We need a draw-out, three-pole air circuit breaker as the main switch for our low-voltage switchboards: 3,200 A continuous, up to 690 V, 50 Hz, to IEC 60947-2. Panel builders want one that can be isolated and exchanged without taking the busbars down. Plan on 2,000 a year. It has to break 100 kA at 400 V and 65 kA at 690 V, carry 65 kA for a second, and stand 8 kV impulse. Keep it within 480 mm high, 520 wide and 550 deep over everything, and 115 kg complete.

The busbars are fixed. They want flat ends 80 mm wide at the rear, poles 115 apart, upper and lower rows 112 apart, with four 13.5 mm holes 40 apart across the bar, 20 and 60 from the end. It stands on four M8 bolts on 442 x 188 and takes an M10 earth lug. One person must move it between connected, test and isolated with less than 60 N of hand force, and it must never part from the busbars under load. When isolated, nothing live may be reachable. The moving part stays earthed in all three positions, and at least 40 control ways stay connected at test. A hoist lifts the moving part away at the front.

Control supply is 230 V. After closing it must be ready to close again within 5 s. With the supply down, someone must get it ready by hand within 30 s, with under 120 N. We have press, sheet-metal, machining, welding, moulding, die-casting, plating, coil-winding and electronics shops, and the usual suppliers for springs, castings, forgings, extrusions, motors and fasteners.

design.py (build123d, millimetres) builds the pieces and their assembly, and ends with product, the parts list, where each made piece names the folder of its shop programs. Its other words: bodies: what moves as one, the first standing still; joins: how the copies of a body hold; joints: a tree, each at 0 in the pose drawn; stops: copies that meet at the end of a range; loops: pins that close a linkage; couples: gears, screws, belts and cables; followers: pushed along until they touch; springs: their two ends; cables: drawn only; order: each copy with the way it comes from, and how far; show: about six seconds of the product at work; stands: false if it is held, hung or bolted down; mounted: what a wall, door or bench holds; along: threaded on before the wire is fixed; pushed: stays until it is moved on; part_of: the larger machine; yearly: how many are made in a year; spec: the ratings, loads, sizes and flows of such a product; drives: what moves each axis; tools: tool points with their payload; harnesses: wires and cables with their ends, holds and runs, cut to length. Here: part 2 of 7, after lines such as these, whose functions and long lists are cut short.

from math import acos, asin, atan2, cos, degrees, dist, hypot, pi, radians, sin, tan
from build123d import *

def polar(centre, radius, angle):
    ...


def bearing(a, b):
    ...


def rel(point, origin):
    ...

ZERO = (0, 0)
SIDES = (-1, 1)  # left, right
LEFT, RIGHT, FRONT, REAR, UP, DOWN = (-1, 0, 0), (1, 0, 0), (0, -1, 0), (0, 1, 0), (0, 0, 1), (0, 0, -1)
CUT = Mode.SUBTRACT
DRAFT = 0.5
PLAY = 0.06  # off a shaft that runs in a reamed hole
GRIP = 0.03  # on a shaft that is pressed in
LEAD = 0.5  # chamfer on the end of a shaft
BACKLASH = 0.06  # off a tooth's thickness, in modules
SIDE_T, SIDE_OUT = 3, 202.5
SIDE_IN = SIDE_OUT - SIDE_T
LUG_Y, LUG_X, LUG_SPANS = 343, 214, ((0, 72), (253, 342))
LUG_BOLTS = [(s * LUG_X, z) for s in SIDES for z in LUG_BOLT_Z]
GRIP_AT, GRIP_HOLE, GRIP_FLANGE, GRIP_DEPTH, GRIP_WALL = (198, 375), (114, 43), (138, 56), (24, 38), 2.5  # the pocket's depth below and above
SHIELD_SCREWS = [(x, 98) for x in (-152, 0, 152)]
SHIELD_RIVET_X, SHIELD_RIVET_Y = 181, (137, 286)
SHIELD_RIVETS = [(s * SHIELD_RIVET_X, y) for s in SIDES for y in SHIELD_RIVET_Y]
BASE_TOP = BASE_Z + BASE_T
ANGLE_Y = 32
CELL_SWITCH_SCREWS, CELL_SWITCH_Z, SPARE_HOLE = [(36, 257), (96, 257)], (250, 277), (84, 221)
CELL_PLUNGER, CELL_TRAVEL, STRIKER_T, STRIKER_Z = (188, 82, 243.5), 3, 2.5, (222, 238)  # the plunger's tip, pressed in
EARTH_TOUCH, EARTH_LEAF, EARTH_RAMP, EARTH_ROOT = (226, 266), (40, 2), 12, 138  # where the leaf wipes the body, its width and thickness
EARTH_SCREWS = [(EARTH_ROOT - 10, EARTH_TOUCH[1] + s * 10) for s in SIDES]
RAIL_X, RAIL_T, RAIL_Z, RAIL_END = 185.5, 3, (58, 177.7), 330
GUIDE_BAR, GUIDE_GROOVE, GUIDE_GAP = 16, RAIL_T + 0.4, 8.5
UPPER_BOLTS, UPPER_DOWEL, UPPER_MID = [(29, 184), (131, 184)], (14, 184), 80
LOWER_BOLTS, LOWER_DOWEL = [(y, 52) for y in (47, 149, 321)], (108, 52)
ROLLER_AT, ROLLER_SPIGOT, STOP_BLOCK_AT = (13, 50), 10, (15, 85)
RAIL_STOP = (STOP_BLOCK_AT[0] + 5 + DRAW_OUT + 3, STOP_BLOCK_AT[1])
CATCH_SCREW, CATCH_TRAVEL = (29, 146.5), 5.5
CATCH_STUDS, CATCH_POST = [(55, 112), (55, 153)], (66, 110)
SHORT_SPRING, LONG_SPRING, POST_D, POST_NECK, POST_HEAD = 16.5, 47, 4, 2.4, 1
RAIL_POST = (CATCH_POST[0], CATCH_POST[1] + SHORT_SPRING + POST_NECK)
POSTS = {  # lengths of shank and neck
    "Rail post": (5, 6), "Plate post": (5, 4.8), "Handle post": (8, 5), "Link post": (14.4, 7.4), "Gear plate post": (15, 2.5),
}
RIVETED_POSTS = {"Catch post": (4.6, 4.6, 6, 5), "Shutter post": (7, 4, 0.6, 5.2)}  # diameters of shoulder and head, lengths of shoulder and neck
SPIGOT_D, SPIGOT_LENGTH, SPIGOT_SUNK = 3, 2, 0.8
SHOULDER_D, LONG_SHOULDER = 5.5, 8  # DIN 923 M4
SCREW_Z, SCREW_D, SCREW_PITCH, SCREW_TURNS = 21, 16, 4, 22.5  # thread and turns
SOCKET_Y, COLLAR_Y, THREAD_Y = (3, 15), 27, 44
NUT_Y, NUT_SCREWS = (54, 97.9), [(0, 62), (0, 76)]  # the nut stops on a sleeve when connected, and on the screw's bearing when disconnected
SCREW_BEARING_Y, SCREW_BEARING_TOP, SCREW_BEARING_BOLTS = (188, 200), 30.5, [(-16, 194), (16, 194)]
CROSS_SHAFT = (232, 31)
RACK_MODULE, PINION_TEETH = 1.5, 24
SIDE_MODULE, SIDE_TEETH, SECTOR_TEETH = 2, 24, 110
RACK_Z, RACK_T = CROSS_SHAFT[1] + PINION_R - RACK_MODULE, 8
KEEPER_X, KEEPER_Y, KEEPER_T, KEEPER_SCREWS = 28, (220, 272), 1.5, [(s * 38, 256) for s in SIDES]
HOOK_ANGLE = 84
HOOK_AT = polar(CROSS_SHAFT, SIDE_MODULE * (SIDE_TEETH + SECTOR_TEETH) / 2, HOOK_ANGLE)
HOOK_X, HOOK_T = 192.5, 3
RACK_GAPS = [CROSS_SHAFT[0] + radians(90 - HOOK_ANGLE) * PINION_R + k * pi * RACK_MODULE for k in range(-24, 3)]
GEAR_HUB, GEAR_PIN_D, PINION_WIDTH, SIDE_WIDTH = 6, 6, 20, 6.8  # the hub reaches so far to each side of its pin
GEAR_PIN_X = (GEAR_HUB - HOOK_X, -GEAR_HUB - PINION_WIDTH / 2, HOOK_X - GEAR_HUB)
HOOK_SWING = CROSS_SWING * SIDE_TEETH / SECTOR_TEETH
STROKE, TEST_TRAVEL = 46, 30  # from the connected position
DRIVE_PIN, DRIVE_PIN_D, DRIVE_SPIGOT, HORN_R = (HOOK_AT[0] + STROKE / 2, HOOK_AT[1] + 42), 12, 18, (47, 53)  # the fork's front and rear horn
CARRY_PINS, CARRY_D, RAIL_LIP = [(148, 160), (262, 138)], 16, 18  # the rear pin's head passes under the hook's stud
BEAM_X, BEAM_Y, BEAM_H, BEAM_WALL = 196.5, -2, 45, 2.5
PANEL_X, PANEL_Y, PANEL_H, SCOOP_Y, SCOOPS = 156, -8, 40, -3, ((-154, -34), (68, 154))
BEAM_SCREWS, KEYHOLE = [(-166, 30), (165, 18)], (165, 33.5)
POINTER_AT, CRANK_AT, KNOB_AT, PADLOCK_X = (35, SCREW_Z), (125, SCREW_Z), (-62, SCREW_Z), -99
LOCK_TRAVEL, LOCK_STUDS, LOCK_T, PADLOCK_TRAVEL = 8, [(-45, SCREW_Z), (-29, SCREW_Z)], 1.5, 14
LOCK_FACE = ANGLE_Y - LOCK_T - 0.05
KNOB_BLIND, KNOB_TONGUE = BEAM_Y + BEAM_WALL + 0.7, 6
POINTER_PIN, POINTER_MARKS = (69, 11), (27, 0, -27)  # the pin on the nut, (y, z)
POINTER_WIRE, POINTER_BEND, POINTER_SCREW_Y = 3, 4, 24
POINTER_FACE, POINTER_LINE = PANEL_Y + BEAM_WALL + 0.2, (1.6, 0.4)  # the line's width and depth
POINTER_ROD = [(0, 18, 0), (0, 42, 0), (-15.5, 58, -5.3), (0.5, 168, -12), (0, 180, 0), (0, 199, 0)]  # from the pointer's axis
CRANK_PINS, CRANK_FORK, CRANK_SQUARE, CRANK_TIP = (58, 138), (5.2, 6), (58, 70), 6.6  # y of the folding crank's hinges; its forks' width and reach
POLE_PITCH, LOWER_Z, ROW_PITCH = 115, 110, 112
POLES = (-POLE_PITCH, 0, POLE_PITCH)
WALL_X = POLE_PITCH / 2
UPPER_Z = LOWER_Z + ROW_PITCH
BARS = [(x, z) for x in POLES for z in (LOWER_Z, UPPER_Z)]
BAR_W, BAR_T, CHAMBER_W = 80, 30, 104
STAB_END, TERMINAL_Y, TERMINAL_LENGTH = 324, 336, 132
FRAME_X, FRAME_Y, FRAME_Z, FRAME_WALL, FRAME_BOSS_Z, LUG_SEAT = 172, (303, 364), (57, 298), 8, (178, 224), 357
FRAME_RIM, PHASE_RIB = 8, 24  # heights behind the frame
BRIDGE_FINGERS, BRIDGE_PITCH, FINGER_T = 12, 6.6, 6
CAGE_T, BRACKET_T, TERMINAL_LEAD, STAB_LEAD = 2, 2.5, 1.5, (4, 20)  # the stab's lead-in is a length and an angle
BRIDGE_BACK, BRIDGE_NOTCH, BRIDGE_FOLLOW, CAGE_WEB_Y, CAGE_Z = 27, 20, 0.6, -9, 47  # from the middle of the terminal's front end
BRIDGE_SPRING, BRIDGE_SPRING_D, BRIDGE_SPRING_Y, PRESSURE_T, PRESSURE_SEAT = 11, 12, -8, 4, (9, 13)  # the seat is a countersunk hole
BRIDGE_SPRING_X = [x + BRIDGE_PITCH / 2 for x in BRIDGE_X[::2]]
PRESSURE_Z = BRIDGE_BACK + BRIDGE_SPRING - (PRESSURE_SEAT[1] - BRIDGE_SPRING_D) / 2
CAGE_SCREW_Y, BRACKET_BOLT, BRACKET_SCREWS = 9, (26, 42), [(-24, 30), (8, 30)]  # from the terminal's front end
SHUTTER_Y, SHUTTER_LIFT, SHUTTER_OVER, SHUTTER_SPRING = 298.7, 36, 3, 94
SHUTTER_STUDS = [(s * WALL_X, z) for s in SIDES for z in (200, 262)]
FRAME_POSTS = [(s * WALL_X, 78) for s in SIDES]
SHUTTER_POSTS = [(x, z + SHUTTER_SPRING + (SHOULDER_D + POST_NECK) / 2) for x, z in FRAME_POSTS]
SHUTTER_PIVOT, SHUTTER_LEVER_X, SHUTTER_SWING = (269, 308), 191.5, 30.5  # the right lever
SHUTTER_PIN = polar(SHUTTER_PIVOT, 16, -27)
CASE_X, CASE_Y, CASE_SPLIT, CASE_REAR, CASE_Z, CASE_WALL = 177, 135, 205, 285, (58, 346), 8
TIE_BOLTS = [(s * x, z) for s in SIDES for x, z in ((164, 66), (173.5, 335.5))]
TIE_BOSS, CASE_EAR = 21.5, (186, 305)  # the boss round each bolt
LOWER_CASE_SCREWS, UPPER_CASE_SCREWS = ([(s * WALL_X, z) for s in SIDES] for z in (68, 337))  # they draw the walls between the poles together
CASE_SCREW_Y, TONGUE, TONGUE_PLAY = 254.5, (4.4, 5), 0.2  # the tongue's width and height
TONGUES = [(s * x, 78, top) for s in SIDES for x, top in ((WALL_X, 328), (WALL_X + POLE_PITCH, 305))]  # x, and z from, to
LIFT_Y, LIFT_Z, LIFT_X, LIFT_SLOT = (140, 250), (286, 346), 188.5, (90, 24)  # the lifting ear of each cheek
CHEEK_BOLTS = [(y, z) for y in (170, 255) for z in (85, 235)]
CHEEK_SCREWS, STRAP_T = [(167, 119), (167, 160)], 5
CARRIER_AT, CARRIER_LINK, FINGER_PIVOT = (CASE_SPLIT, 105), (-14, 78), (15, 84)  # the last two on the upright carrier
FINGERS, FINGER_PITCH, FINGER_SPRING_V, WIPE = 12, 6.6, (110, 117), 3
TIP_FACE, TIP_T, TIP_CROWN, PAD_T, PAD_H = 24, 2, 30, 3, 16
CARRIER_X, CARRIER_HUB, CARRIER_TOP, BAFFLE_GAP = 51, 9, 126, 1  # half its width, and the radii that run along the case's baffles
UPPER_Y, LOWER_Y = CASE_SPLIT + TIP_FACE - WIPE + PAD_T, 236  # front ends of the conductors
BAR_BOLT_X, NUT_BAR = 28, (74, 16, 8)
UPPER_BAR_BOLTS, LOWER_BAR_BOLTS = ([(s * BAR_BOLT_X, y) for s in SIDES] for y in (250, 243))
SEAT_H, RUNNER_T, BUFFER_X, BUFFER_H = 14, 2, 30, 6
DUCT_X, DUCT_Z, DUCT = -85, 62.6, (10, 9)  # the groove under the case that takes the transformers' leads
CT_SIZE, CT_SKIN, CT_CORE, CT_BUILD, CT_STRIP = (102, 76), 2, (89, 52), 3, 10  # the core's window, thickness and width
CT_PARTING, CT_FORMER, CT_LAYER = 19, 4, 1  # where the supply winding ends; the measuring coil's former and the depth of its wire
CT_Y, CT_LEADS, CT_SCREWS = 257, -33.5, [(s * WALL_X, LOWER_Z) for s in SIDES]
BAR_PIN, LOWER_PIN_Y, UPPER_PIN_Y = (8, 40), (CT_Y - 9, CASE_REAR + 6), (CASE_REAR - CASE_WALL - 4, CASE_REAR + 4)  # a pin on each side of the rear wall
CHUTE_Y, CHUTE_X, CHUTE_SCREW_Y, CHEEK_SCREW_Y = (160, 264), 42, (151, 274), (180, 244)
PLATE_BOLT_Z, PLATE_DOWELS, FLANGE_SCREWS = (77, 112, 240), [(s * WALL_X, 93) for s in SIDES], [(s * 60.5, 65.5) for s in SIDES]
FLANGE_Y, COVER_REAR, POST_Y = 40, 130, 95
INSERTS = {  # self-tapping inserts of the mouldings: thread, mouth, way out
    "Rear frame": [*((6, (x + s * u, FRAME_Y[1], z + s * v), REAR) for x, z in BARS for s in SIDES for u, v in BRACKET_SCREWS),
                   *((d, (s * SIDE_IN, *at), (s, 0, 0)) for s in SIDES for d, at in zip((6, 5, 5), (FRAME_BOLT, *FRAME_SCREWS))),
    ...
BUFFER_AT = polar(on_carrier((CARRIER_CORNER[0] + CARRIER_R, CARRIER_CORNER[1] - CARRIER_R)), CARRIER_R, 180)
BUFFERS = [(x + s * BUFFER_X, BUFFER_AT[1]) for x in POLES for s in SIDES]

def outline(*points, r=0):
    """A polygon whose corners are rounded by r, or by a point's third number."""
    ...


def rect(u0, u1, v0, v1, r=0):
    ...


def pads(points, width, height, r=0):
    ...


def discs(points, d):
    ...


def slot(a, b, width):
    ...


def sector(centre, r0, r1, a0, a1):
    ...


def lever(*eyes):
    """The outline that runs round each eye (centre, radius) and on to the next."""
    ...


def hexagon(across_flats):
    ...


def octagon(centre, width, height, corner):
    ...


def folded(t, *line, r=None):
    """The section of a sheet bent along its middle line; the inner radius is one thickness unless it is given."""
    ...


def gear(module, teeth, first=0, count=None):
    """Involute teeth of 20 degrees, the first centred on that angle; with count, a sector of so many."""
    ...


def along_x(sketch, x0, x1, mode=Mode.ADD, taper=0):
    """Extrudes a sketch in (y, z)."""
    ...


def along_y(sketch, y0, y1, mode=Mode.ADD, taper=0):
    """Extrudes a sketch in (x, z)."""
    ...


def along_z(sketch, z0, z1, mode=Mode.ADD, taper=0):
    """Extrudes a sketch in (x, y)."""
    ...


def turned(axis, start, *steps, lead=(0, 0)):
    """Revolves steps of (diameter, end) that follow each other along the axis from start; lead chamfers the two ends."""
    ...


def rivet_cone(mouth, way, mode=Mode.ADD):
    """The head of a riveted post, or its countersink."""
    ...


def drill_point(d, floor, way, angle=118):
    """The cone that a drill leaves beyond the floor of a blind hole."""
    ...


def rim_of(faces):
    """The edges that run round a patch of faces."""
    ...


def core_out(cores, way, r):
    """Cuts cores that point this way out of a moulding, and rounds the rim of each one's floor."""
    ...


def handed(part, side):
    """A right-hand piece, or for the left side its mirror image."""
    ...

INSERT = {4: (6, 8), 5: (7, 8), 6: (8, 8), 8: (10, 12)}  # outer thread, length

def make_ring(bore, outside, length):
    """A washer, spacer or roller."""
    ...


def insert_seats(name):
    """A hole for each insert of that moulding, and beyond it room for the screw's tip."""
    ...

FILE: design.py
def make_arc_shield():
    with BuildPart() as p:
        along_z(rect(-190, 190, 88, 294, 4) - discs(SHIELD_SCREWS, 4.5) - discs(SHIELD_RIVETS, 3.1), -2, 0)
    return p.part


def make_side_barrier():
    """Hangs behind the grip; the rivets stand on x = 0."""
    half = (SHIELD_RIVET_Y[1] - SHIELD_RIVET_Y[0]) / 2
    with BuildPart() as p:
        along_y(folded(2, (8, -1), (-20, -1), (-20, -75)), -half - 3.5, half + 3.5)
        along_z(pads([ZERO], 16, 2 * half + 14, 2), -2, 0)
        along_z(discs([(0, s * half) for s in SIDES], 3.1), -2, 0, CUT)
    return p.part


def make_grip():
    """A lifting pocket that is deepest under the fingers; its flange lies on x = 0."""
    (w, h), (low, top) = GRIP_HOLE, GRIP_DEPTH

    def pocket(inset, mouth):
        with BuildPart(mode=Mode.PRIVATE) as block:
            along_x(pads([ZERO], w - 2 * inset, h - 2 * inset, 6 - inset), mouth, -top - 1, taper=1)
            along_y(outline((inset - low, -h / 2), (inset - top, h / 8, 12 - inset), (inset - top, h / 2), (-2 * top, h / 2), (-2 * top, -h / 2)), -w, w, CUT)
            fillet(rim_of([face for face in block.faces() if face.normal_at().X < -0.5]), 4.5 - inset)
        return block.part

    with BuildPart() as p:
        along_x(pads([ZERO], *GRIP_FLANGE, 4), 0, GRIP_WALL, taper=5)
        add(pocket(0.1, 0))
        for s in SIDES:  # barbs behind the sheet
            along_y(outline((-SIDE_T, s * (h / 2 - 1)), (-SIDE_T, s * (h / 2 + 0.5)), (-7, s * (h / 2 - 0.3)), (-7, s * (h / 2 - 1))), -12, 12)
        add(pocket(GRIP_WALL, GRIP_WALL), mode=CUT)
        along_x(pads([(s * 28, h / 4 + 1) for s in SIDES], 30, 6, 1), GRIP_WALL - top, -top, CUT, taper=2)  # vents at the top of its back
        fillet(p.faces().sort_by(Axis.X)[-1].edges(), 1.2)
    return p.part


def make_earth_contact():
    """80 mm2 of hard copper. One on each side wipes the body's cheek in all three positions, so that the body is earthed before any other contact makes."""
    (y, z), (width, t) = EARTH_TOUCH, EARTH_LEAF
    seat, tip = SIDE_IN - t / 2, (CASE_X + 3 + 3 * t - 2.5 * t / cos(radians(EARTH_RAMP)), y)
    root = polar(tip, (seat - tip[0]) / sin(radians(EARTH_RAMP)), EARTH_RAMP - 90)
    with BuildPart() as p:
        along_z(folded(t, (seat, EARTH_ROOT - 20), root, tip, polar(tip, 22, 90 - EARTH_RAMP), r=2 * t), z - width / 2, z + width / 2)
        along_x(discs(EARTH_SCREWS, 6.6), SIDE_IN - t, SIDE_IN, CUT)
    return p.part


def make_upper_guide():
    """Alike at both ends, so that it serves either side; y = 0 is its middle."""
    x = (SIDE_IN - GUIDE_BAR, SIDE_IN)
    bolts = [(y - UPPER_MID, z) for y, z in UPPER_BOLTS]
    dowels = [(s * (UPPER_MID - UPPER_DOWEL[0]), UPPER_DOWEL[1]) for s in SIDES]
    with BuildPart() as p:
        along_y(rect(*x, 174, 174 + GUIDE_BAR), -75, 75)
        along_z(pads([(RAIL_X + RAIL_T / 2, 0)], GUIDE_GROOVE, 150), 174, RAIL_Z[1] + 0.3, CUT)
        along_x(discs(bolts, 6) + discs(dowels, 8), *x, CUT)
    return p.part


def make_lower_guide(side):
    x = (SIDE_IN - GUIDE_GAP - GUIDE_BAR / 2, SIDE_IN - GUIDE_GAP)
    with BuildPart() as p:
        along_x(rect(37, RAIL_END + 5, 46, 46 + GUIDE_BAR), *x)
        along_z(slot((RAIL_X + RAIL_T / 2, 30), (RAIL_X + RAIL_T / 2, RAIL_END - 0.8), GUIDE_GROOVE), RAIL_Z[0], 46 + GUIDE_BAR, CUT)
        along_x(discs(LOWER_BOLTS, 6) + discs([LOWER_DOWEL], 8), *x, CUT)
    return handed(p.part, side)


def make_rail():
    (low, top), r = RAIL_Z, CARRY_D / 2
    with BuildPart() as p:
        along_x(outline((8, low, 6), (RAIL_END, low), (RAIL_END, top, 3), (46, top, 3), (46, 92, 2), (30, 92, 2), (24, 99, 2), (8, 99, 3)), 0, RAIL_T)
        for y, z in CARRY_PINS:  # the body slides its stroke in these notches
            along_x(rect(y - STROKE - r, y + r, z - r, top + 5, 3), 0, RAIL_T, CUT)
        y, z = CARRY_PINS[1]  # a lip holds the rear pin down while the stabs are engaged
        along_x(outline((y - RAIL_LIP, z + r + 0.4, 3), (y + r, z + r + 0.4), (y + r, top), (y - RAIL_LIP, top, 3)), 0, RAIL_T)
        along_x(discs([RAIL_STOP], 6) + discs(CATCH_STUDS, 4) + discs([RAIL_POST], POST_D), 0, RAIL_T, CUT)
        along_x(slot(CATCH_POST, polar(CATCH_POST, CATCH_TRAVEL, -90), 5), 0, RAIL_T, CUT)
    return p.part


def make_rail_catch(side):
    """Pushed down, its notch lets the rail pass the screw in the side."""
    x = RAIL_X - 1.15
    with BuildPart() as p:
        along_z(folded(2, (x, 73), (x, 43), (198.5, 43)), 99, 164)
        along_y(rect(190.5, 202, 148, 156, 1.5), 42, 44, CUT)
        for stud in CATCH_STUDS:
            along_x(slot(polar(stud, 0.1, 90), polar(stud, CATCH_TRAVEL - 0.1, 90), 5.7), x - 1, x + 1, CUT)
        along_x(discs([CATCH_POST], SPIGOT_D), x - 1, x + 1, CUT)
        rivet_cone((x - 1, *CATCH_POST), RIGHT, CUT)
    return handed(p.part, side)


def make_spring_post(name):
    """Its shank is pressed in, and the spring's eye lies in its neck."""
    shank, neck = POSTS[name]
    with BuildPart() as p:
        turned(Axis.Z, 0, (POST_D + GRIP, shank), (POST_NECK, shank + neck), (POST_D + GRIP, shank + neck + POST_HEAD), lead=(0.3, 0))
    return p.part


def make_riveted_post(name, riveted=True):
    """A spring post for thin sheet: it stands on its shoulder, and its spigot is riveted flush into a countersink."""
    d, head, shoulder, neck = RIVETED_POSTS[name]
    r, top = SPIGOT_D / 2, SPIGOT_LENGTH + shoulder
    upset = 0 if riveted else SPIGOT_SUNK ** 2 * (r + SPIGOT_SUNK / 3) / r ** 2
    with BuildPart() as p:
        turned(Axis.Z, -upset, (SPIGOT_D, SPIGOT_LENGTH), (d, top), (POST_NECK, top + neck), (head, top + neck + POST_HEAD))
        if riveted:
            rivet_cone(ZERO, UP)
    return p.part


def make_rail_roller():
    with BuildPart() as p:
        revolve(Plane.XZ * outline((4, -4), (9.5, -4, 0.6), (9.5, -2.5), (8, -1.7), (8, 1.7), (9.5, 2.5), (9.5, 4, 0.6), (4, 4)), Axis.Z)
    return p.part


def make_roller_stud():
    """Its hexagon seats inside the side, on z = 0; the spigot in the sheet takes the load."""
    end = 0.2 - SIDE_T
    with BuildPart() as p:
        turned(Axis.Z, end, (ROLLER_SPIGOT - 0.2, 0), (8 - PLAY, 16.7), (6, 17.45), (8 - PLAY, 19), lead=(LEAD, LEAD))
        along_z(hexagon(16), 0, 8.3)
        along_z(discs([ZERO], 6), end, 7, CUT)
    return p.part


def make_stop_block():
    with BuildPart() as p:
        along_z(pads([ZERO], 10, 10) - discs([ZERO], 6), 0, 10.2)
    return p.part


def make_hook_plate():
    """A toothed sector below the pivot, and above it the fork that takes the body's drive pin. The fork's throat holds the pin closely about the test position;
    its mouth widens, so that the short front horn dips under the pin once the body is disconnected."""
    pin = rel(DRIVE_PIN, HOOK_AT)
    middle = 90 - HOOK_SWING / 2
    throat, ends = polar(ZERO, pin[1] - 0.5, middle), (pin, polar(ZERO, hypot(*pin), 2 * middle - bearing(ZERO, pin)))
    mouth = [polar(throat, 25, bearing(throat, end)) for end in ends]
    step, count = 360 / SECTOR_TEETH, 26
    with BuildPart() as p:
        along_x(gear(SIDE_MODULE, SECTOR_TEETH, HOOK_ANGLE + 180 - (count - 2.5) * step, count), 0, HOOK_T)
        along_x(discs([ZERO], 44) + sector(ZERO, 15, HORN_R[0], middle, 98) + sector(ZERO, 15, HORN_R[1], 24, middle), 0, HOOK_T)
        along_x(outline(throat, *mouth) + [slot(throat, end, DRIVE_PIN_D) for end in mouth], 0, HOOK_T, CUT)
        along_x(discs([ZERO], 14), 0, HOOK_T, CUT)
    return p.part


def make_hook_stud():
    with BuildPart() as p:
        turned(Axis.Z, 0, (14 - PLAY, SIDE_IN - HOOK_X + 0.2), (20, 9.7), lead=(LEAD, LEAD))
        along_z(discs([ZERO], 6), 0, 10, CUT)
    return p.part


def make_cross_shaft():
    with BuildPart() as p:
        turned(Axis.X, -SIDE_OUT - 1, (22 - PLAY, SIDE_OUT + 1), lead=(0.4, 0.4))
        along_z(discs([(x, 0) for x in GEAR_PIN_X], GEAR_PIN_D), -12, 12, CUT)
    return p.part


def make_shaft_gear(module, teeth, width):
    """A gear with a hub; the cross pin stands at x = 0."""
    with BuildPart() as p:
        along_x(gear(module, teeth, 90), GEAR_HUB, GEAR_HUB + width)
        along_x(discs([ZERO], 28), -GEAR_HUB, GEAR_HUB)
        along_x(discs([ZERO], 22), -GEAR_HUB, GEAR_HUB + width, CUT)
        along_z(discs([ZERO], GEAR_PIN_D), -15, 15, CUT)
    return p.part


def make_rack():
    pitch, depth = pi * RACK_MODULE, 2.25 * RACK_MODULE
    mouth = pitch / 4 + RACK_MODULE * tan(radians(20)) + BACKLASH * RACK_MODULE / 2
    floor = mouth - depth * tan(radians(20))
    with BuildPart() as p:
        along_x(rect(NUT_Y[0], CROSS_SHAFT[0] + 15, RACK_Z, RACK_Z + RACK_T), -10, 10)
        for y in RACK_GAPS:
            along_x(outline((y - mouth, RACK_Z), (y + mouth, RACK_Z), (y + floor, RACK_Z + depth), (y - floor, RACK_Z + depth)), -10, 10, CUT)
        with Locations(*[(x, y, RACK_Z + RACK_T) for x, y in NUT_SCREWS]):
            CounterSinkHole(2.75, 5.6, counter_sink_angle=90)
    return p.part


def make_rack_keeper():
    """Reaches over the cross shaft and holds the rack in mesh."""
    (front, rear), x, t = KEEPER_Y, KEEPER_X, KEEPER_T
    sole, roof, toe = BASE_TOP + t / 2, RACK_Z + RACK_T + 0.15 + t / 2, KEEPER_SCREWS[1][0] + 7
    with BuildPart() as p:
        along_y(folded(t, (-toe, sole), (-x, sole), (-x, roof), (x, roof), (x, sole), (toe, sole)), front, rear)
        along_x(rect(front - 10, CROSS_SHAFT[0] + 14, -10, CROSS_SHAFT[1] + 13, 8), -toe, toe, CUT)
        along_z(discs(KEEPER_SCREWS, 4.5), BASE_TOP, BASE_TOP + t, CUT)
    return p.part


def make_push_plate():
    z = RACK_Z - 1
    with BuildPart() as p:
        along_y(folded(2, (-61, 36), (-61, z), (61, z), (61, 36)), 52, 116)
        along_z(discs(NUT_SCREWS, 5.5), z - 1, z + 1, CUT)
    return p.part


def make_racking_nut():
    with BuildPart() as p:
        along_y(rect(-16, 16, BASE_TOP + 0.2, RACK_Z - 2) - discs([(0, SCREW_Z)], SCREW_D), *NUT_Y)
        along_z(discs(NUT_SCREWS, 5), RACK_Z - 15, RACK_Z - 2, CUT)
        along_x(discs([POINTER_PIN], 5), 8, 16, CUT)
        drill_point(4.8, (8, *POINTER_PIN), LEFT)
    return p.part


def make_stop_sleeve():
    return make_ring(SCREW_D + 0.2, 22, NUT_Y[0] - ANGLE_Y - SIDE_T - 0.1)


def make_racking_screw():
    y0, y1 = SCREW_BEARING_Y
    with BuildPart() as p:
        turned(Axis.Y, SOCKET_Y[0], (18, COLLAR_Y), (30, ANGLE_Y - 0.1), (SCREW_D, y0 - 0.2), (10 - PLAY, y1 + 0.1), (8, y1 + 1.15), (10 - PLAY, y1 + 4), lead=(LEAD, LEAD))
        along_y(pads([ZERO], 8.2, 8.2, 1.7), *SOCKET_Y, CUT)  # the crank's socket
        for angle in range(0, 360, 90):  # notches for the lock slide
            along_y(Rot(0, 0, angle) * rect(10.5, 17, -3, 3), COLLAR_Y, ANGLE_Y, CUT)
    return p.part


def make_screw_bearing():
    with BuildPart() as p:
        along_y(rect(-24, 44, BASE_TOP, SCREW_BEARING_TOP) - discs([(0, SCREW_Z)], 10) - discs([POINTER_AT], 3.2), *SCREW_BEARING_Y)
        along_z(discs(SCREW_BEARING_BOLTS, 5.5), BASE_TOP, SCREW_BEARING_TOP, CUT)
    return p.part


def make_pointer_rod():
    """A bail whose skew length rests on the nut's pin, and so turns as the nut travels."""
    with BuildPart() as p:
        with BuildLine() as path:
            FilletPolyline(*POINTER_ROD, radius=POINTER_BEND)
        sweep(Plane.XZ.offset(-POINTER_ROD[0][1]) * discs([ZERO], POINTER_WIRE), path.wire())
    return p.part


def make_pointer():
    face, (width, depth), floor = POINTER_FACE, POINTER_LINE, POINTER_ROD[0][1] - 1
    with BuildPart() as p:
        turned(Axis.Y, face, (24, face + 2), (12, ANGLE_Y - 0.2), lead=(0, LEAD))  # the hub
        along_y(slot(polar(ZERO, 2.5, POINTER_MARKS[0]), polar(ZERO, 14, POINTER_MARKS[0]), width), face, face + depth, CUT)
        along_y(discs([ZERO], POINTER_WIRE + 0.1), floor, ANGLE_Y, CUT)
        drill_point(POINTER_WIRE + 0.1, (0, floor, 0), FRONT, 140)
        along_z(discs([(0, POINTER_SCREW_Y)], 3), 0, 6, CUT)
    return p.part


def make_lock_slide():
    """Two springs press it on the front angle, so that it stays where it is set."""
    y, z = LOCK_FACE + LOCK_T / 2, SCREW_Z
    with BuildPart() as p:
        along_z(folded(LOCK_T, (KNOB_AT[0], 6), (KNOB_AT[0], y), (-19, y)), z - 2.5, z + 2.5)
        along_y(rect(-59, -23.5, z - 7, z + 7, 1), LOCK_FACE, LOCK_FACE + LOCK_T)
        for stud in LOCK_STUDS:
            along_y(slot(polar(stud, 0.1, 180), polar(stud, LOCK_TRAVEL - 0.1, 180), 5.7), y - 0.75, y + 0.75, CUT)
    return p.part


def make_lock_knob():
    """Its tongue lies in the padlock plate, which comes out only with the screw locked, and then keeps it so."""
    blind = KNOB_BLIND
    with BuildPart() as p:
        along_y(rect(-14, 16, -6, 6, 2), blind, blind + 2)
        along_y(rect(PADLOCK_X - KNOB_AT[0] - 5, 0, -KNOB_TONGUE / 2, KNOB_TONGUE / 2, 1), blind, blind + 2)
        along_y(discs([ZERO], 8), blind, -12, taper=1)
        along_y(discs([ZERO], 8.5), blind + 2, 14, taper=1)
        along_y(pads([ZERO], 1.42, 4.92), 6, 14, CUT)
        along_y(discs([ZERO], 3.6), 14, -10, CUT, taper=DRAFT)
    return p.part


def make_padlock_plate():
    with BuildPart() as p:
        for s in SIDES:
            along_x(outline((PANEL_Y, 6, 2), (22, 6), (22, 3.5), (ANGLE_Y, 3.5), (ANGLE_Y, 39), (22, 39), (22, 36), (PANEL_Y, 36, 2)), 0, s * 2.5)
            core_out(along_x(rect(PANEL_Y + 2.5, ANGLE_Y - 2.5, 8.5, 33.5, 2), s * 2.5, s * 1.3, Mode.PRIVATE, 3), (-s, 0, 0), 0.8)
        along_x(discs([(8, SCREW_Z)], 8) + pads([(KNOB_BLIND + 2.7, SCREW_Z)], 6, KNOB_TONGUE + 0.8, 0.5), -2.5, 2.5, CUT)
    return p.part


def make_front_beam():
    def section(inset, r=0):
        x, step, low, top = BEAM_X - inset, 178 - inset, 38 - inset, BEAM_H - inset
        return outline((-x, inset), (x, inset), (x, low), (step, low), (step, top), (-step, top), (-step, low), (-x, low), r=r)

    inner, behind, scoop_r = BEAM_Y + BEAM_WALL, PANEL_Y + BEAM_WALL, 33
    scoop, notch = (SCOOP_Y - scoop_r, SCREW_Z), KNOB_BLIND - 0.3
    with BuildPart() as p:
        along_y(section(0), ANGLE_Y, BEAM_Y, taper=DRAFT)
        along_y(rect(-PANEL_X, PANEL_X, 0.5, PANEL_H), BEAM_Y, PANEL_Y, taper=3)
        core_out(along_y(section(BEAM_WALL, 1.5), ANGLE_Y, inner, Mode.PRIVATE, DRAFT), FRONT, 0.8)
        backs = [along_x(discs([scoop], 2 * (scoop_r + BEAM_WALL)), x0 - BEAM_WALL, x1 + BEAM_WALL, Mode.PRIVATE) for x0, x1 in SCOOPS]
        add(along_y(rect(BEAM_WALL - PANEL_X, PANEL_X - BEAM_WALL, 3.7, PANEL_H - BEAM_WALL), inner, behind, Mode.PRIVATE, taper=3) - backs, mode=CUT)
        along_y(rect(PADLOCK_X - 4.7, PADLOCK_X + 4.7, 2, PANEL_H - 1.5), behind + 1, 22 - PADLOCK_TRAVEL, taper=DRAFT)
        along_y(pads([(PADLOCK_X, SCREW_Z)], 12, KNOB_TONGUE + 1), 22 - PADLOCK_TRAVEL, notch, CUT, taper=1)  # for the knob's tongue
        along_y(discs([(0, SCREW_Z)], 24.5), behind, 20, taper=DRAFT)
        along_y(discs([CRANK_AT], 21.5), behind, ANGLE_Y, taper=DRAFT)
        for span in SCOOPS:
            along_x(discs([scoop], 2 * scoop_r), *span, CUT)
        along_y(discs(BEAM_SCREWS, 17), inner, 14.5, taper=DRAFT)
        along_y(discs(BEAM_SCREWS, 10.5), 14.5, ANGLE_Y, taper=DRAFT)
        along_y(discs(BEAM_SCREWS, 12.5), BEAM_Y, 12, CUT, taper=DRAFT)
        along_y(discs(BEAM_SCREWS, 6.1) + discs([(0, SCREW_Z)], 20) + discs([CRANK_AT], 17), PANEL_Y, ANGLE_Y, CUT, taper=DRAFT)
        for end in (PANEL_Y, ANGLE_Y):
            along_y(pads([(PADLOCK_X, SCREW_Z)], 5.4, 30.4), SCOOP_Y + 0.3, end, CUT, taper=-DRAFT)
        along_y(rect(PADLOCK_X - 1.7, PADLOCK_X + 1.7, 3, SCREW_Z, 0.8), 22 - PADLOCK_TRAVEL, SCOOP_Y + 0.6, CUT, taper=1)  # cores the guide's sill
        along_y(discs([CRANK_AT], 19), PANEL_Y, BEAM_Y, CUT)
        along_y(slot(KNOB_AT, polar(KNOB_AT, LOCK_TRAVEL + 1, 0), 9.4), PANEL_Y, inner, CUT)
        along_y(discs([POINTER_AT], 22) - rect(0, POINTER_AT[0], 0, BEAM_H), PANEL_Y, behind, CUT)
        for angle in POINTER_MARKS:  # connected, test, disconnected
            along_y(slot(polar(POINTER_AT, 12.5, angle), polar(POINTER_AT, 15, angle), 0.8), PANEL_Y, PANEL_Y + 0.3, CUT)
        along_y(discs([KEYHOLE], 10) + pads([KEYHOLE], 3.5, 14), BEAM_Y, inner, CUT)
    return p.part


def make_crank_grip():
    """The folding crank lies straight in its hole; each end piece has its hinge at y = 0."""
    with BuildPart() as p:
        turned(Axis.Y, BEAM_Y - CRANK_PINS[0] - 7.5, (18, BEAM_Y - CRANK_PINS[0]), (16, CRANK_FORK[1]), lead=(0, LEAD))
        fillet(p.edges().filter_by(GeomType.CIRCLE).sort_by(Axis.Y)[0], 1.5)
        along_z(pads([ZERO], 18, 2 * CRANK_FORK[1]), -CRANK_FORK[0] / 2, CRANK_FORK[0] / 2, CUT)
        along_z(discs([ZERO], 4), -9, 9, CUT)
    return p.part


def make_crank_arm():
    end = (0, CRANK_PINS[1] - CRANK_PINS[0])
    with BuildPart() as p:
        along_z(slot(ZERO, end, 11.9) - discs([ZERO, end], 4.1), -2.5, 2.5)
    return p.part


def make_crank_shank(milled=True):
    with BuildPart() as p:
        turned(Axis.Y, -CRANK_FORK[1], (16, 14), (12, CRANK_SQUARE[1]), lead=(LEAD, (12 - CRANK_TIP) / 2 if milled else LEAD))  # the cone leads the square into its socket
        if milled:
            along_y(discs([ZERO], 14) - octagon(ZERO, 7.9, 7.9, 1.3), *CRANK_SQUARE, CUT)
            along_z(pads([ZERO], 18, 2 * CRANK_FORK[1]), -CRANK_FORK[0] / 2, CRANK_FORK[0] / 2, CUT)
            along_z(discs([ZERO], 4), -9, 9, CUT)
    return p.part


def make_cell_switch():
    with BuildPart() as p:
        along_x(rect(28, 104, *CELL_SWITCH_Z, 2), 182, SIDE_IN)
        along_x(discs(CELL_SWITCH_SCREWS, 4.5), 182, SIDE_IN, CUT)
        along_x(discs(CELL_SWITCH_SCREWS, 9), 182, SIDE_IN - 9, CUT)
        along_z(discs([CELL_PLUNGER[:2]], 6.1), CELL_SWITCH_Z[0], CELL_PLUNGER[2] + 22, CUT)
    return p.part


def make_cell_plunger():
    with BuildPart() as p:
        turned(Axis.Z, 0, (6, 20))
        fillet(p.edges().sort_by(Axis.Z)[0], 2.6)
    return p.part


# ---------------------------------------------------------------- Rear frame, bridge contacts and shutter
def make_rear_frame():
    front, back = FRAME_Y
    low, top = FRAME_BOSS_Z
    with BuildPart() as p:
        along_y(rect(-FRAME_X, FRAME_X, *FRAME_Z, 3), back, front, taper=DRAFT)
        for s in SIDES:
            side = lambda *points: outline(*[(s * u, v) for u, v in points])
            along_y(side((168, 253), (203, 253), (203, 235), (223, 253), (223, 308), (188, 308), (188, 297), (168, 297)), back, LUG_Y + SIDE_T, taper=DRAFT)
            along_y(side((150, 35), (223, 35), (223, 74), (203, 94), (203, 70), (150, 70)), back, LUG_Y + SIDE_T, taper=DRAFT)
            along_y(side((171, 257), (207, 257), (207, 245), (219, 255), (219, 304), (192, 304), (192, 293), (171, 293)), back, LUG_SEAT, CUT, taper=2)
            along_y(side((154, 39), (219, 39), (219, 72), (207, 84), (207, 66), (173, 66), (173, 55), (154, 55)), back, LUG_SEAT, CUT, taper=2)
            along_y(side((168, low), (SIDE_IN + 1, low), (SIDE_IN + 1, top), (168, top)), back, front + 10, taper=DRAFT)
            along_x(rect(front, back, low - 1, top + 1), s * SIDE_IN, s * SIDE_OUT, CUT)
            along_y(side((174, low + 6), (187, low + 6), (187, top - 6), (174, top - 6)), front + 10, back - FRAME_WALL, CUT, taper=DRAFT)
            along_y(side((168, 68), (SIDE_IN - 0.3, 68), (SIDE_IN - 0.3, 255), (168, 255)), back, LUG_SEAT, taper=1)  # closes the gap to the side
            along_y(side((195, 69), (203, 69), (203, 254), (195, 254)), back, back + FRAME_RIM, taper=1)
        along_y(pads([(s * WALL_X, sum(FRAME_Z) / 2) for s in SIDES], 7, FRAME_Z[1] - FRAME_Z[0] - 4, 2), back, back + PHASE_RIB, taper=1.5)
        along_y(pads([(0, LOWER_Z + ROW_PITCH / 2)], 2 * SIDE_IN, 6), back, back + FRAME_RIM - 1, taper=1.5)
        along_y(discs(LUG_BOLTS, 17.6), LUG_SEAT, back, taper=1)
        along_y(pads(BARS, CHAMBER_W, 2 * CAGE_Z + 2, 3), front, back - FRAME_WALL, CUT, taper=DRAFT)
        along_y(pads([(x, FRAME_Z[1] - 14) for x in POLES], CHAMBER_W, 16, 3) + pads([(x, LOWER_Z + ROW_PITCH / 2) for x in POLES], CHAMBER_W, 7, 3), front, back - FRAME_WALL, CUT, taper=DRAFT)
        along_y(pads(BARS, BAR_W + 0.8, BAR_T + 0.8), back - FRAME_WALL, back, CUT, taper=1)
        insert_seats("Rear frame")
    return p.part


def make_terminal():
    with BuildPart() as p:
        along_y(pads([ZERO], BAR_W, BAR_T), 0, TERMINAL_LENGTH)
        chamfer(p.edges().filter_by(Axis.X).group_by(Axis.Y)[0], TERMINAL_LEAD)
        # bar end 80: four holes of 13.5, 20 and 60 from the end, 40 across
        along_z(discs([(s * 20, TERMINAL_LENGTH - y) for s in SIDES for y in (20, 60)], 13.5) + discs([(s * BRACKET_BOLT[0], BRACKET_BOLT[1]) for s in SIDES], 8), -BAR_T, BAR_T, CUT)
        for s in SIDES:
            along_x(discs([(CAGE_SCREW_Y, 0)], 5), s * (BAR_W / 2 - 12), s * BAR_W / 2, CUT)
    return p.part


def make_terminal_bracket():
    """The upper and the lower one take the terminal at opposite edges, so that it can't swivel."""
    y, z, t = FRAME_Y[1] - TERMINAL_Y, BAR_T / 2, BRACKET_T
    with BuildPart() as p:
        along_x(folded(t, (y + t / 2, z + 24), (y + t / 2, z + t / 2), (y + 23, z + t / 2)), -35, 35)
        along_y(discs(BRACKET_SCREWS, 6.6), y, y + t, CUT)
        along_z(discs([BRACKET_BOLT], 8.4), z, z + t, CUT)
    return p.part


def make_bridge_cage():
    """Its web keeps the fingers in line, and its hooks hold the pressure plates down on their springs."""
    x, y, web = (BAR_W + CAGE_T) / 2, BRIDGE_SPRING_Y, BRIDGE_NOTCH - BRIDGE_FOLLOW
    with BuildPart() as p:
        along_z(folded(CAGE_T, (-x, 19), (-x, CAGE_WEB_Y), (x, CAGE_WEB_Y), (x, 19)), -web, web)
        for s in SIDES:
            hook = outline((-4, s * web), (-4, s * (web + 3)), (y - 13, s * (web + 3), 2), (y - 13, s * CAGE_Z, 3), (y + 4, s * CAGE_Z, 2), (y + 4, s * (PRESSURE_Z + PRESSURE_T)),
                           (y - 4.1, s * (PRESSURE_Z + PRESSURE_T)), (y - 4.1, s * (PRESSURE_Z - 0.5)), (19, s * (PRESSURE_Z - 0.5), 3), (19, s * web))
            for t in SIDES:
                along_x(hook, t * BAR_W / 2, t * (BAR_W / 2 + CAGE_T))
        along_x(discs([(CAGE_SCREW_Y, 0)], 5.5), -BAR_W, BAR_W, CUT)
    return p.part

def make_bridge_finger():
    """Bears on the stab and on the terminal; its notch lands on the cage's web only when the stab has left."""
    z, y = BAR_T / 2, CAGE_WEB_Y
    with BuildPart() as p:
        along_x(outline((-32, z + 2.5), (-29, z, 3), (-24, z, 3), (-20, z + 2), (y - 3, z + 2), (y - 1.1, BRIDGE_NOTCH), (y + 1.1, BRIDGE_NOTCH), (y + 3, z + 2), (4, z + 2), (8, z, 3), (13, z, 3),
                        (18, z + 3), (18, BRIDGE_BACK, 3), (-32, BRIDGE_BACK, 3)), -FINGER_T / 2, FINGER_T / 2)
    return p.part


def make_pressure_plate(seats=True):
    """Seats a spring over each two fingers. Its ears lie in the cage's hooks, and the frame's wall keeps them there."""
    y, z, x = BRIDGE_SPRING_Y, PRESSURE_Z, BAR_W / 2
    with BuildPart() as p:
        along_z(rect(0.2 - x, x - 0.2, y - 10, FRAME_Y[1] - FRAME_WALL - TERMINAL_Y - 0.3, 2) + pads([(0, y)], BAR_W + 2 * CAGE_T + 1, 8), z, z + PRESSURE_T)
        with Locations(*[z_seat(z, (u, y), -1) for u in BRIDGE_SPRING_X]):
            CounterSinkHole(PRESSURE_SEAT[0] / 2, PRESSURE_SEAT[1] / 2, counter_sink_angle=90) if seats else Hole(PRESSURE_SEAT[0] / 2 - 1)
    return p.part


def make_shutter_mask():
    with BuildPart() as p:
        along_y(rect(-FRAME_X, FRAME_X, *FRAME_Z, 3) - pads(BARS, BAR_W + 4, BAR_T + 4, 2) - discs(SHUTTER_STUDS + FRAME_POSTS, 4.2), 0, 2)
    return p.part


def make_shutter():
    """A lever lifts each of its ears, so that it can't cock on its studs."""
    low = LOWER_Z + BAR_T / 2 + 2
    rest = SHUTTER_PIVOT[1] + (SHUTTER_Y + 2 - SHUTTER_PIVOT[0]) * tan(radians(SHUTTER_SWING)) + 3 / cos(radians(SHUTTER_SWING))
    right = [(FRAME_X, low), (FRAME_X, 301), (183, 301), (183, 274), (198.5, 274), (198.5, 338), (160, 338), (130, 310)]  # the right ear
    with BuildPart() as p:
        along_y(outline(*right, *[(-x, z) for x, z in right[::-1]], r=2), 0, 2)
        along_y(pads([(x, UPPER_Z - 0.5) for x in POLES], BAR_W + 4, BAR_T + 2 + SHUTTER_OVER, 2), 0, 2, CUT)
        along_y(discs(SHUTTER_POSTS, SPIGOT_D), 0, 2, CUT)
        for s, (x, z) in zip(SIDES, SHUTTER_POSTS):
            along_y(rect(s * SHUTTER_LEVER_X - 3.2, s * SHUTTER_LEVER_X + 3.2, rest - SHUTTER_LIFT - 10, rest, 1.6), 0, 2, CUT)
            rivet_cone((x, 2, z), FRONT, CUT)
        for stud in SHUTTER_STUDS:
            along_y(slot(polar(stud, SHUTTER_OVER, -90), polar(stud, SHUTTER_LIFT - 0.3, 90), SHOULDER_D + 0.6), 0, 2, CUT)
    return p.part


def make_shutter_lever():
    pin = rel(SHUTTER_PIN, SHUTTER_PIVOT)
    with BuildPart() as p:
        along_x(lever((ZERO, 10), (pin, 6)) + slot(ZERO, polar(ZERO, 43, SHUTTER_SWING), 6), -1.5, 1.5)
        along_x(discs([ZERO], 10) + discs([pin], 6), -1.5, 1.5, CUT)
    return p.part


def make_shutter_stud():
    """Its shoulder seats inside the side, on z = 0; the knurled neck is pressed into the sheet, so that neither the nut nor the lever turns it."""
    head = SIDE_IN - SHUTTER_LEVER_X + 1.6
    with BuildPart() as p:
        turned(Axis.Z, -15, (8, 0.5 - SIDE_T), (8.4 + GRIP, 0), (10 - PLAY, head), lead=(2 * LEAD, 0))
        along_z(hexagon(14), head, head + 3)
    return p.part


def make_shutter_spacer():
    return make_ring(10, 16, SIDE_IN - SHUTTER_LEVER_X - 1.6)


# ---------------------------------------------------------------- Case and poles
def case_half(end):
    """What both halves have, from the split to their end face: the block, bolt holes, pivot seats and the chutes' openings."""
    (low, top), (ear, under), way = CASE_Z, CASE_EAR, 1 if end > CASE_SPLIT else -1
    right = [(CASE_X, low, 0), (CASE_X, under, 2), (ear, under + 1, 2), (ear, top, 2)]
    along_y(outline(*right, *[(-x, z, r) for x, z, r in right[::-1]]), CASE_SPLIT, end)
    for s in SIDES:
        along_x(rect(CASE_SPLIT + 6 * way, end - 6 * way, under + 6, 325, 3), s * ear, s * (CASE_X - 2), CUT, taper=2)
    along_x(outline((CASE_SPLIT, low), (end, low), (end, low + abs(end - CASE_SPLIT) * tan(radians(DRAFT)))), -CASE_X, CASE_X, CUT)
    along_y(discs(TIE_BOLTS[::2], TIE_BOSS + 1.5), CASE_SPLIT, end, taper=DRAFT)
    floor, wall = (CT_Y - 5, CASE_REAR - CASE_WALL) if way > 0 else (CASE_Y + 6,) * 2
    along_y(pads([(x, (low + top) / 2) for x in POLES], CHAMBER_W, top - low - 2 * CASE_WALL, 3), CASE_SPLIT, floor, CUT, taper=DRAFT)
    if way > 0:  # above the transformers the chambers reach the rear wall
        along_y(pads([(x, 245) for x in POLES], CHAMBER_W - 2, 182, 3), floor, wall, CUT, taper=DRAFT)
    for bolts, root in ((TIE_BOLTS[::2], floor), (TIE_BOLTS[1::2], wall)):
        along_y(discs(bolts, TIE_BOSS) & rect(2 - CASE_X, CASE_X - 2, 0, top - 1), root, CASE_SPLIT, taper=DRAFT)
    for screws, root in ((LOWER_CASE_SCREWS, floor), (UPPER_CASE_SCREWS, wall)):
        along_y(discs(screws, 17), root, CASE_SPLIT, taper=DRAFT)
    along_y(pads([(DUCT_X, low + DUCT[1] - 1)], DUCT[0] + 9, 11, 2), floor, CASE_SPLIT, taper=DRAFT)  # roofs the leads' groove
    along_y(discs(TIE_BOLTS, 9.7) + pads([(DUCT_X, low)], DUCT[0], 2 * DUCT[1], 2), end, CASE_SPLIT, CUT, taper=DRAFT)
    along_y(pads([(x, top) for x in POLES], 2 * CHUTE_X + 12, 2 * CASE_WALL + 8), CASE_SPLIT, CHUTE_Y[way > 0] + 2 * way, CUT, taper=DRAFT)
    for x in POLES:
        along_x(discs([CARRIER_AT], 10), x - 55.2, x + 55.2, CUT)


def make_front_case():
    floor = CASE_Y + 6
    with BuildPart() as p:
        case_half(CASE_Y)
        # Two baffles and the carrier between them shut the pole arms' window off from the arc
        y, z = CARRIER_AT
        ledge, sill = (along_y(pads([(x, level) for x in POLES], CHAMBER_W + 3, height), floor, reach, Mode.PRIVATE, DRAFT) for level, height, reach in ((z + 116, 20, y - 40), (z - 3, 6, y - 8)))
        add(ledge - along_x(discs([CARRIER_AT], 2 * (CARRIER_TOP + BAFFLE_GAP)), -CASE_X, CASE_X, Mode.PRIVATE))
        add(sill - along_x(discs([CARRIER_AT], 2 * (CARRIER_HUB + BAFFLE_GAP)), -CASE_X, CASE_X, Mode.PRIVATE))
        for x, low, top in TONGUES:  # grooves for the rear half's tongues
            along_y(slot((x, low), (x, top), TONGUE[0] + 2 * TONGUE_PLAY), CASE_SPLIT, CASE_SPLIT - TONGUE[1] - TONGUE_PLAY, CUT, taper=2)
        for d, (x, _, z), out in INSERTS["Front case"]:
            if out == FRONT:
                along_y(discs([(x, z)], 2 * INSERT[d][0] + 1), floor, CASE_Y + INSERT[d][1] + 6, taper=2)
        along_y(discs(BUFFERS, 13), floor, BUFFER_AT[0] - BUFFER_H, taper=2)
        along_y(discs(BUFFERS, 13.5), BUFFER_AT[0], BUFFER_AT[0] - BUFFER_H, CUT, taper=2)
        along_y(discs(BUFFERS, 6), BUFFER_AT[0] - BUFFER_H, BUFFER_AT[0] - 2 * BUFFER_H, CUT)
        insert_seats("Front case")
        along_y(discs(PLATE_DOWELS, 5), CASE_Y, CASE_Y + 10, CUT)
        along_y(pads([(x, 186) for x in POLES], 26, 56, 2), CASE_Y, floor, CUT, taper=1)  # for the pole arms
        for s in SIDES:  # clears the cheek's bend
            along_z(outline((s * (CASE_X - 3), CASE_Y), (s * CASE_X, CASE_Y), (s * CASE_X, CASE_Y + 3)), 105, 183, CUT)
    return p.part


def make_rear_case():
    wall = CASE_REAR - CASE_WALL
    with BuildPart() as p:
        case_half(CASE_REAR)
        along_y(pads([(x, LOWER_Z) for x in POLES], CT_SIZE[0] + 1, CT_SIZE[1] + 1, 8.5), CASE_REAR, CT_Y, CUT, taper=DRAFT)
        for bolts, z, root in ((UPPER_BAR_BOLTS, UPPER_Z, wall), (LOWER_BAR_BOLTS, LOWER_Z, CT_Y - 5)):  # each bolt passes between two ribs that carry the conductor
            seat, front = z - BAR_T / 2, bolts[0][1] - 9
            for x in (x + u + s * 7 for x in POLES for u, _ in bolts for s in SIDES):
                along_y(rect(x - 2.8, x + 2.8, seat - SEAT_H, seat), root, front, taper=DRAFT)
            along_y(pads([(x, z + 0.2) for x in POLES], BAR_W + 1.2, BAR_T + 1.2), CASE_REAR, root, CUT, taper=DRAFT)
        along_y(discs([(s * WALL_X, 147) for s in SIDES], 7.5), CASE_REAR, CT_Y - 2, CUT, taper=1)  # cores where the walls meet
        along_y(discs(LOWER_CASE_SCREWS + UPPER_CASE_SCREWS, 12), CASE_REAR, CASE_SCREW_Y, CUT, taper=DRAFT)
        along_y(discs(LOWER_CASE_SCREWS + UPPER_CASE_SCREWS, 7.3), CASE_SPLIT, CASE_SCREW_Y, CUT, taper=DRAFT)
        for x, low, top in TONGUES:
            along_y(slot((x, low), (x, top), TONGUE[0]), CASE_SPLIT, CASE_SPLIT - TONGUE[1], taper=2)
        along_y(pads([(s * WALL_X, 256) for s in SIDES], 6, 144, 2), CASE_REAR, CASE_REAR + 7, taper=2)  # they lengthen the creepage path between the stabs
        insert_seats("Rear case")
    return p.part


def make_cheek(side):
    """The body's steel side. Its rear finger is the ramp that has lifted the shutter when the stabs reach it, and its cranked ear takes a hand or a hoist's hook."""
    x, middle, top, brow = (CASE_X, CASE_X + 3), CASE_X + 1.5, SHUTTER_PIN[1] - 3, SHUTTER_PIN[0] + STAB_END - SHUTTER_Y
    (front, rear), (root, head), toe = LIFT_Y, LIFT_Z, polar((brow, top), 15, -60)
    with BuildPart() as p:
        along_x(outline((front, 64, 3), (284, 64, 3), (284, 268, 3), (toe[0], 278, 2), toe, (brow, top), (rear + 4, top, 3), (rear + 4, root), (front, root)), *x)
        along_z(folded(3, (middle, CASE_Y + 6), (middle, CASE_Y - 1.5), (160, CASE_Y - 1.5)), 108, 180)
        along_y(folded(3, (middle, root), (middle, root + 3), (LIFT_X, root + 17), (LIFT_X, head)), front, rear)
        fillet(p.edges().filter_by(Axis.X).group_by(Axis.Z)[-1], 8)
        along_x(pads([((front + rear) / 2, head - 12 - LIFT_SLOT[1] / 2)], *LIFT_SLOT, 10), LIFT_X - 1.5, LIFT_X + 1.5, CUT)
        along_x(discs(CHEEK_BOLTS, 6.6) + discs(CARRY_PINS, 10) + discs([DRIVE_PIN], DRIVE_SPIGOT), *x, CUT)
        along_y(discs(CHEEK_SCREWS, 5.5), CASE_Y - 3, CASE_Y, CUT)
    return handed(p.part, side)


def make_switch_striker():
    """Reaches forward from the right cheek; its hump lifts the position switch's plunger in the connected position only."""
    (x, y, z), (low, top), t = CELL_PLUNGER, STRIKER_Z, STRIKER_T
    seat = CASE_X + 3 + t / 2
    with BuildPart() as p:
        along_z(folded(t, (seat, 161), (seat, 140), (x, 124), (x, y - 14)), low, top)
        along_x(outline((y - 13, top), (y + 12, top), (y + 2.5, z, 2), (y - 3.5, z, 2)), x - t / 2, x + t / 2)
    return p.part


def make_carrying_pin():
    """The rail runs between its collar and its head."""
    rail = RAIL_X - CASE_X - 3
    with BuildPart() as p:
        turned(Axis.Z, -3, (10, 0), (22, rail - 0.3), (CARRY_D, rail + RAIL_T + 0.5), (22, rail + RAIL_T + 3), lead=(LEAD, LEAD))
    return p.part


def make_drive_pin():
    with BuildPart() as p:
        turned(Axis.Z, -3, (DRIVE_SPIGOT, 0), (25, HOOK_X - CASE_X - 4), (DRIVE_PIN_D, 18.5), lead=(LEAD, LEAD))
    return p.part


def make_cover_post():
    """The nut of a tie bolt, long enough to take a cover screw."""
    length = CASE_Y - POST_Y
    with BuildPart() as p:
        along_z(hexagon(12), 0, length)
        along_z(discs([ZERO], 8), 0, 15, CUT)
        along_z(discs([ZERO], 5), length - 13, length, CUT)
    return p.part


def stab(front):
    """A conductor from its front end to the nose that enters the bridge contact."""
    (lead, angle), z = STAB_LEAD, BAR_T / 2
    nose = z - lead * tan(radians(angle))
    along_x(outline((front, -z), (STAB_END - lead, -z), (STAB_END, -nose), (STAB_END, nose), (STAB_END - lead, z), (front, z)), -BAR_W / 2, BAR_W / 2)


def make_upper_conductor():
    with BuildPart() as p:
        stab(UPPER_Y)
        along_z(discs(UPPER_BAR_BOLTS, 9) + discs([(0, y) for y in UPPER_PIN_Y], BAR_PIN[0]), -BAR_T, BAR_T, CUT)
    return p.part


def make_lower_conductor():
    with BuildPart() as p:
        stab(LOWER_Y)
        along_z(discs(LOWER_BAR_BOLTS, 9) + discs([(0, y) for y in LOWER_PIN_Y], BAR_PIN[0]), -BAR_T, BAR_T, CUT)
    return p.part


def make_nut_bar():
    """Takes both bolts of a conductor, under the ribs that carry it. It and the bolts are not magnetic, so that no iron ring closes round the phase."""
    length, width, thick = NUT_BAR
    with BuildPart() as p:
        along_z(pads([ZERO], length, width), -thick, 0)
        along_z(discs([(s * BAR_BOLT_X, 0) for s in SIDES], 8), -thick, 0, CUT)
    return p.part


def transformer_ring(inset, end, mode=Mode.ADD):
    """The transformer's outside, or what lies so far within it, up to that depth."""
    outside = pads([ZERO], CT_SIZE[0] - 2 * inset, CT_SIZE[1] - 2 * inset, 8 - inset)
    along_y(outside - pads([ZERO], BAR_W + 2 + 2 * inset, BAR_T + 2 + 2 * inset, 1 + inset), inset, end, mode)  # CT window for a bar 80x30


def transformer_band(thickness, y0, y1, mode=Mode.ADD):
    """A ring on the middle line that the core and the measuring coil share."""
    (w, h), outer, inner = CT_CORE, CT_BUILD + thickness, CT_BUILD - thickness
    along_y(pads([ZERO], w + outer, h + outer, 5 + outer / 2) - pads([ZERO], w + inner, h + inner, 5 + inner / 2), y0, y1, mode)


def core_ring(mode=Mode.ADD):
    middle = (CT_SKIN + CT_PARTING) / 2
    transformer_band(CT_BUILD, middle - CT_STRIP / 2, middle + CT_STRIP / 2, mode)


def former_ring(layer, mode=Mode.ADD):
    """The measuring coil's former, with so deep a layer of wire."""
    transformer_band(CT_FORMER + 2 * layer, CT_PARTING + CT_LAYER - layer, CASE_REAR - CT_Y - CT_SKIN - CT_LAYER + layer, mode)


def make_transformer_core():
    with BuildPart() as p:
        core_ring()
    return p.part


def make_transformer_winding():
    """3200 turns, 1 A at the rated current. It only powers the trip unit; on a fault its core saturates, and so spares the supply."""
    with BuildPart() as p:
        transformer_ring(CT_SKIN, CT_PARTING)
        core_ring(CUT)
        along_y(rect(-2, 2, -CT_SIZE[1] / 2, -CT_CORE[1] / 2), CT_STRIP, CT_PARTING, CUT)  # between its two ends
    return p.part


def make_coil_former():
    with BuildPart() as p:
        former_ring(0)
    return p.part


def make_measuring_coil():
    """A Rogowski coil of 4000 turns. It has no iron, and gives 0.15 V a kiloampere up to the full fault current."""
    with BuildPart() as p:
        former_ring(CT_LAYER)
        former_ring(0, CUT)
        along_y(rect(-1, 1, -CT_SIZE[1] / 2, -CT_CORE[1] / 2), CT_PARTING + 3, CASE_REAR - CT_Y, CUT)  # between its two ends
    return p.part


def make_fixed_contact():
    with BuildPart() as p:
        along_y(pads([ZERO], BAR_W / 2 - FINGER_PITCH - 0.2, PAD_H), -PAD_T, 0)
    return p.part


def make_arcing_contact():
    """Lies between the main pads, and leads the arc's root up onto the runner."""
    with BuildPart() as p:
        along_y(rect(0.1 - FINGER_PITCH, FINGER_PITCH - 0.1, -PAD_H / 2, BAR_T / 2 + RUNNER_T), -PAD_T, 0)
    return p.part
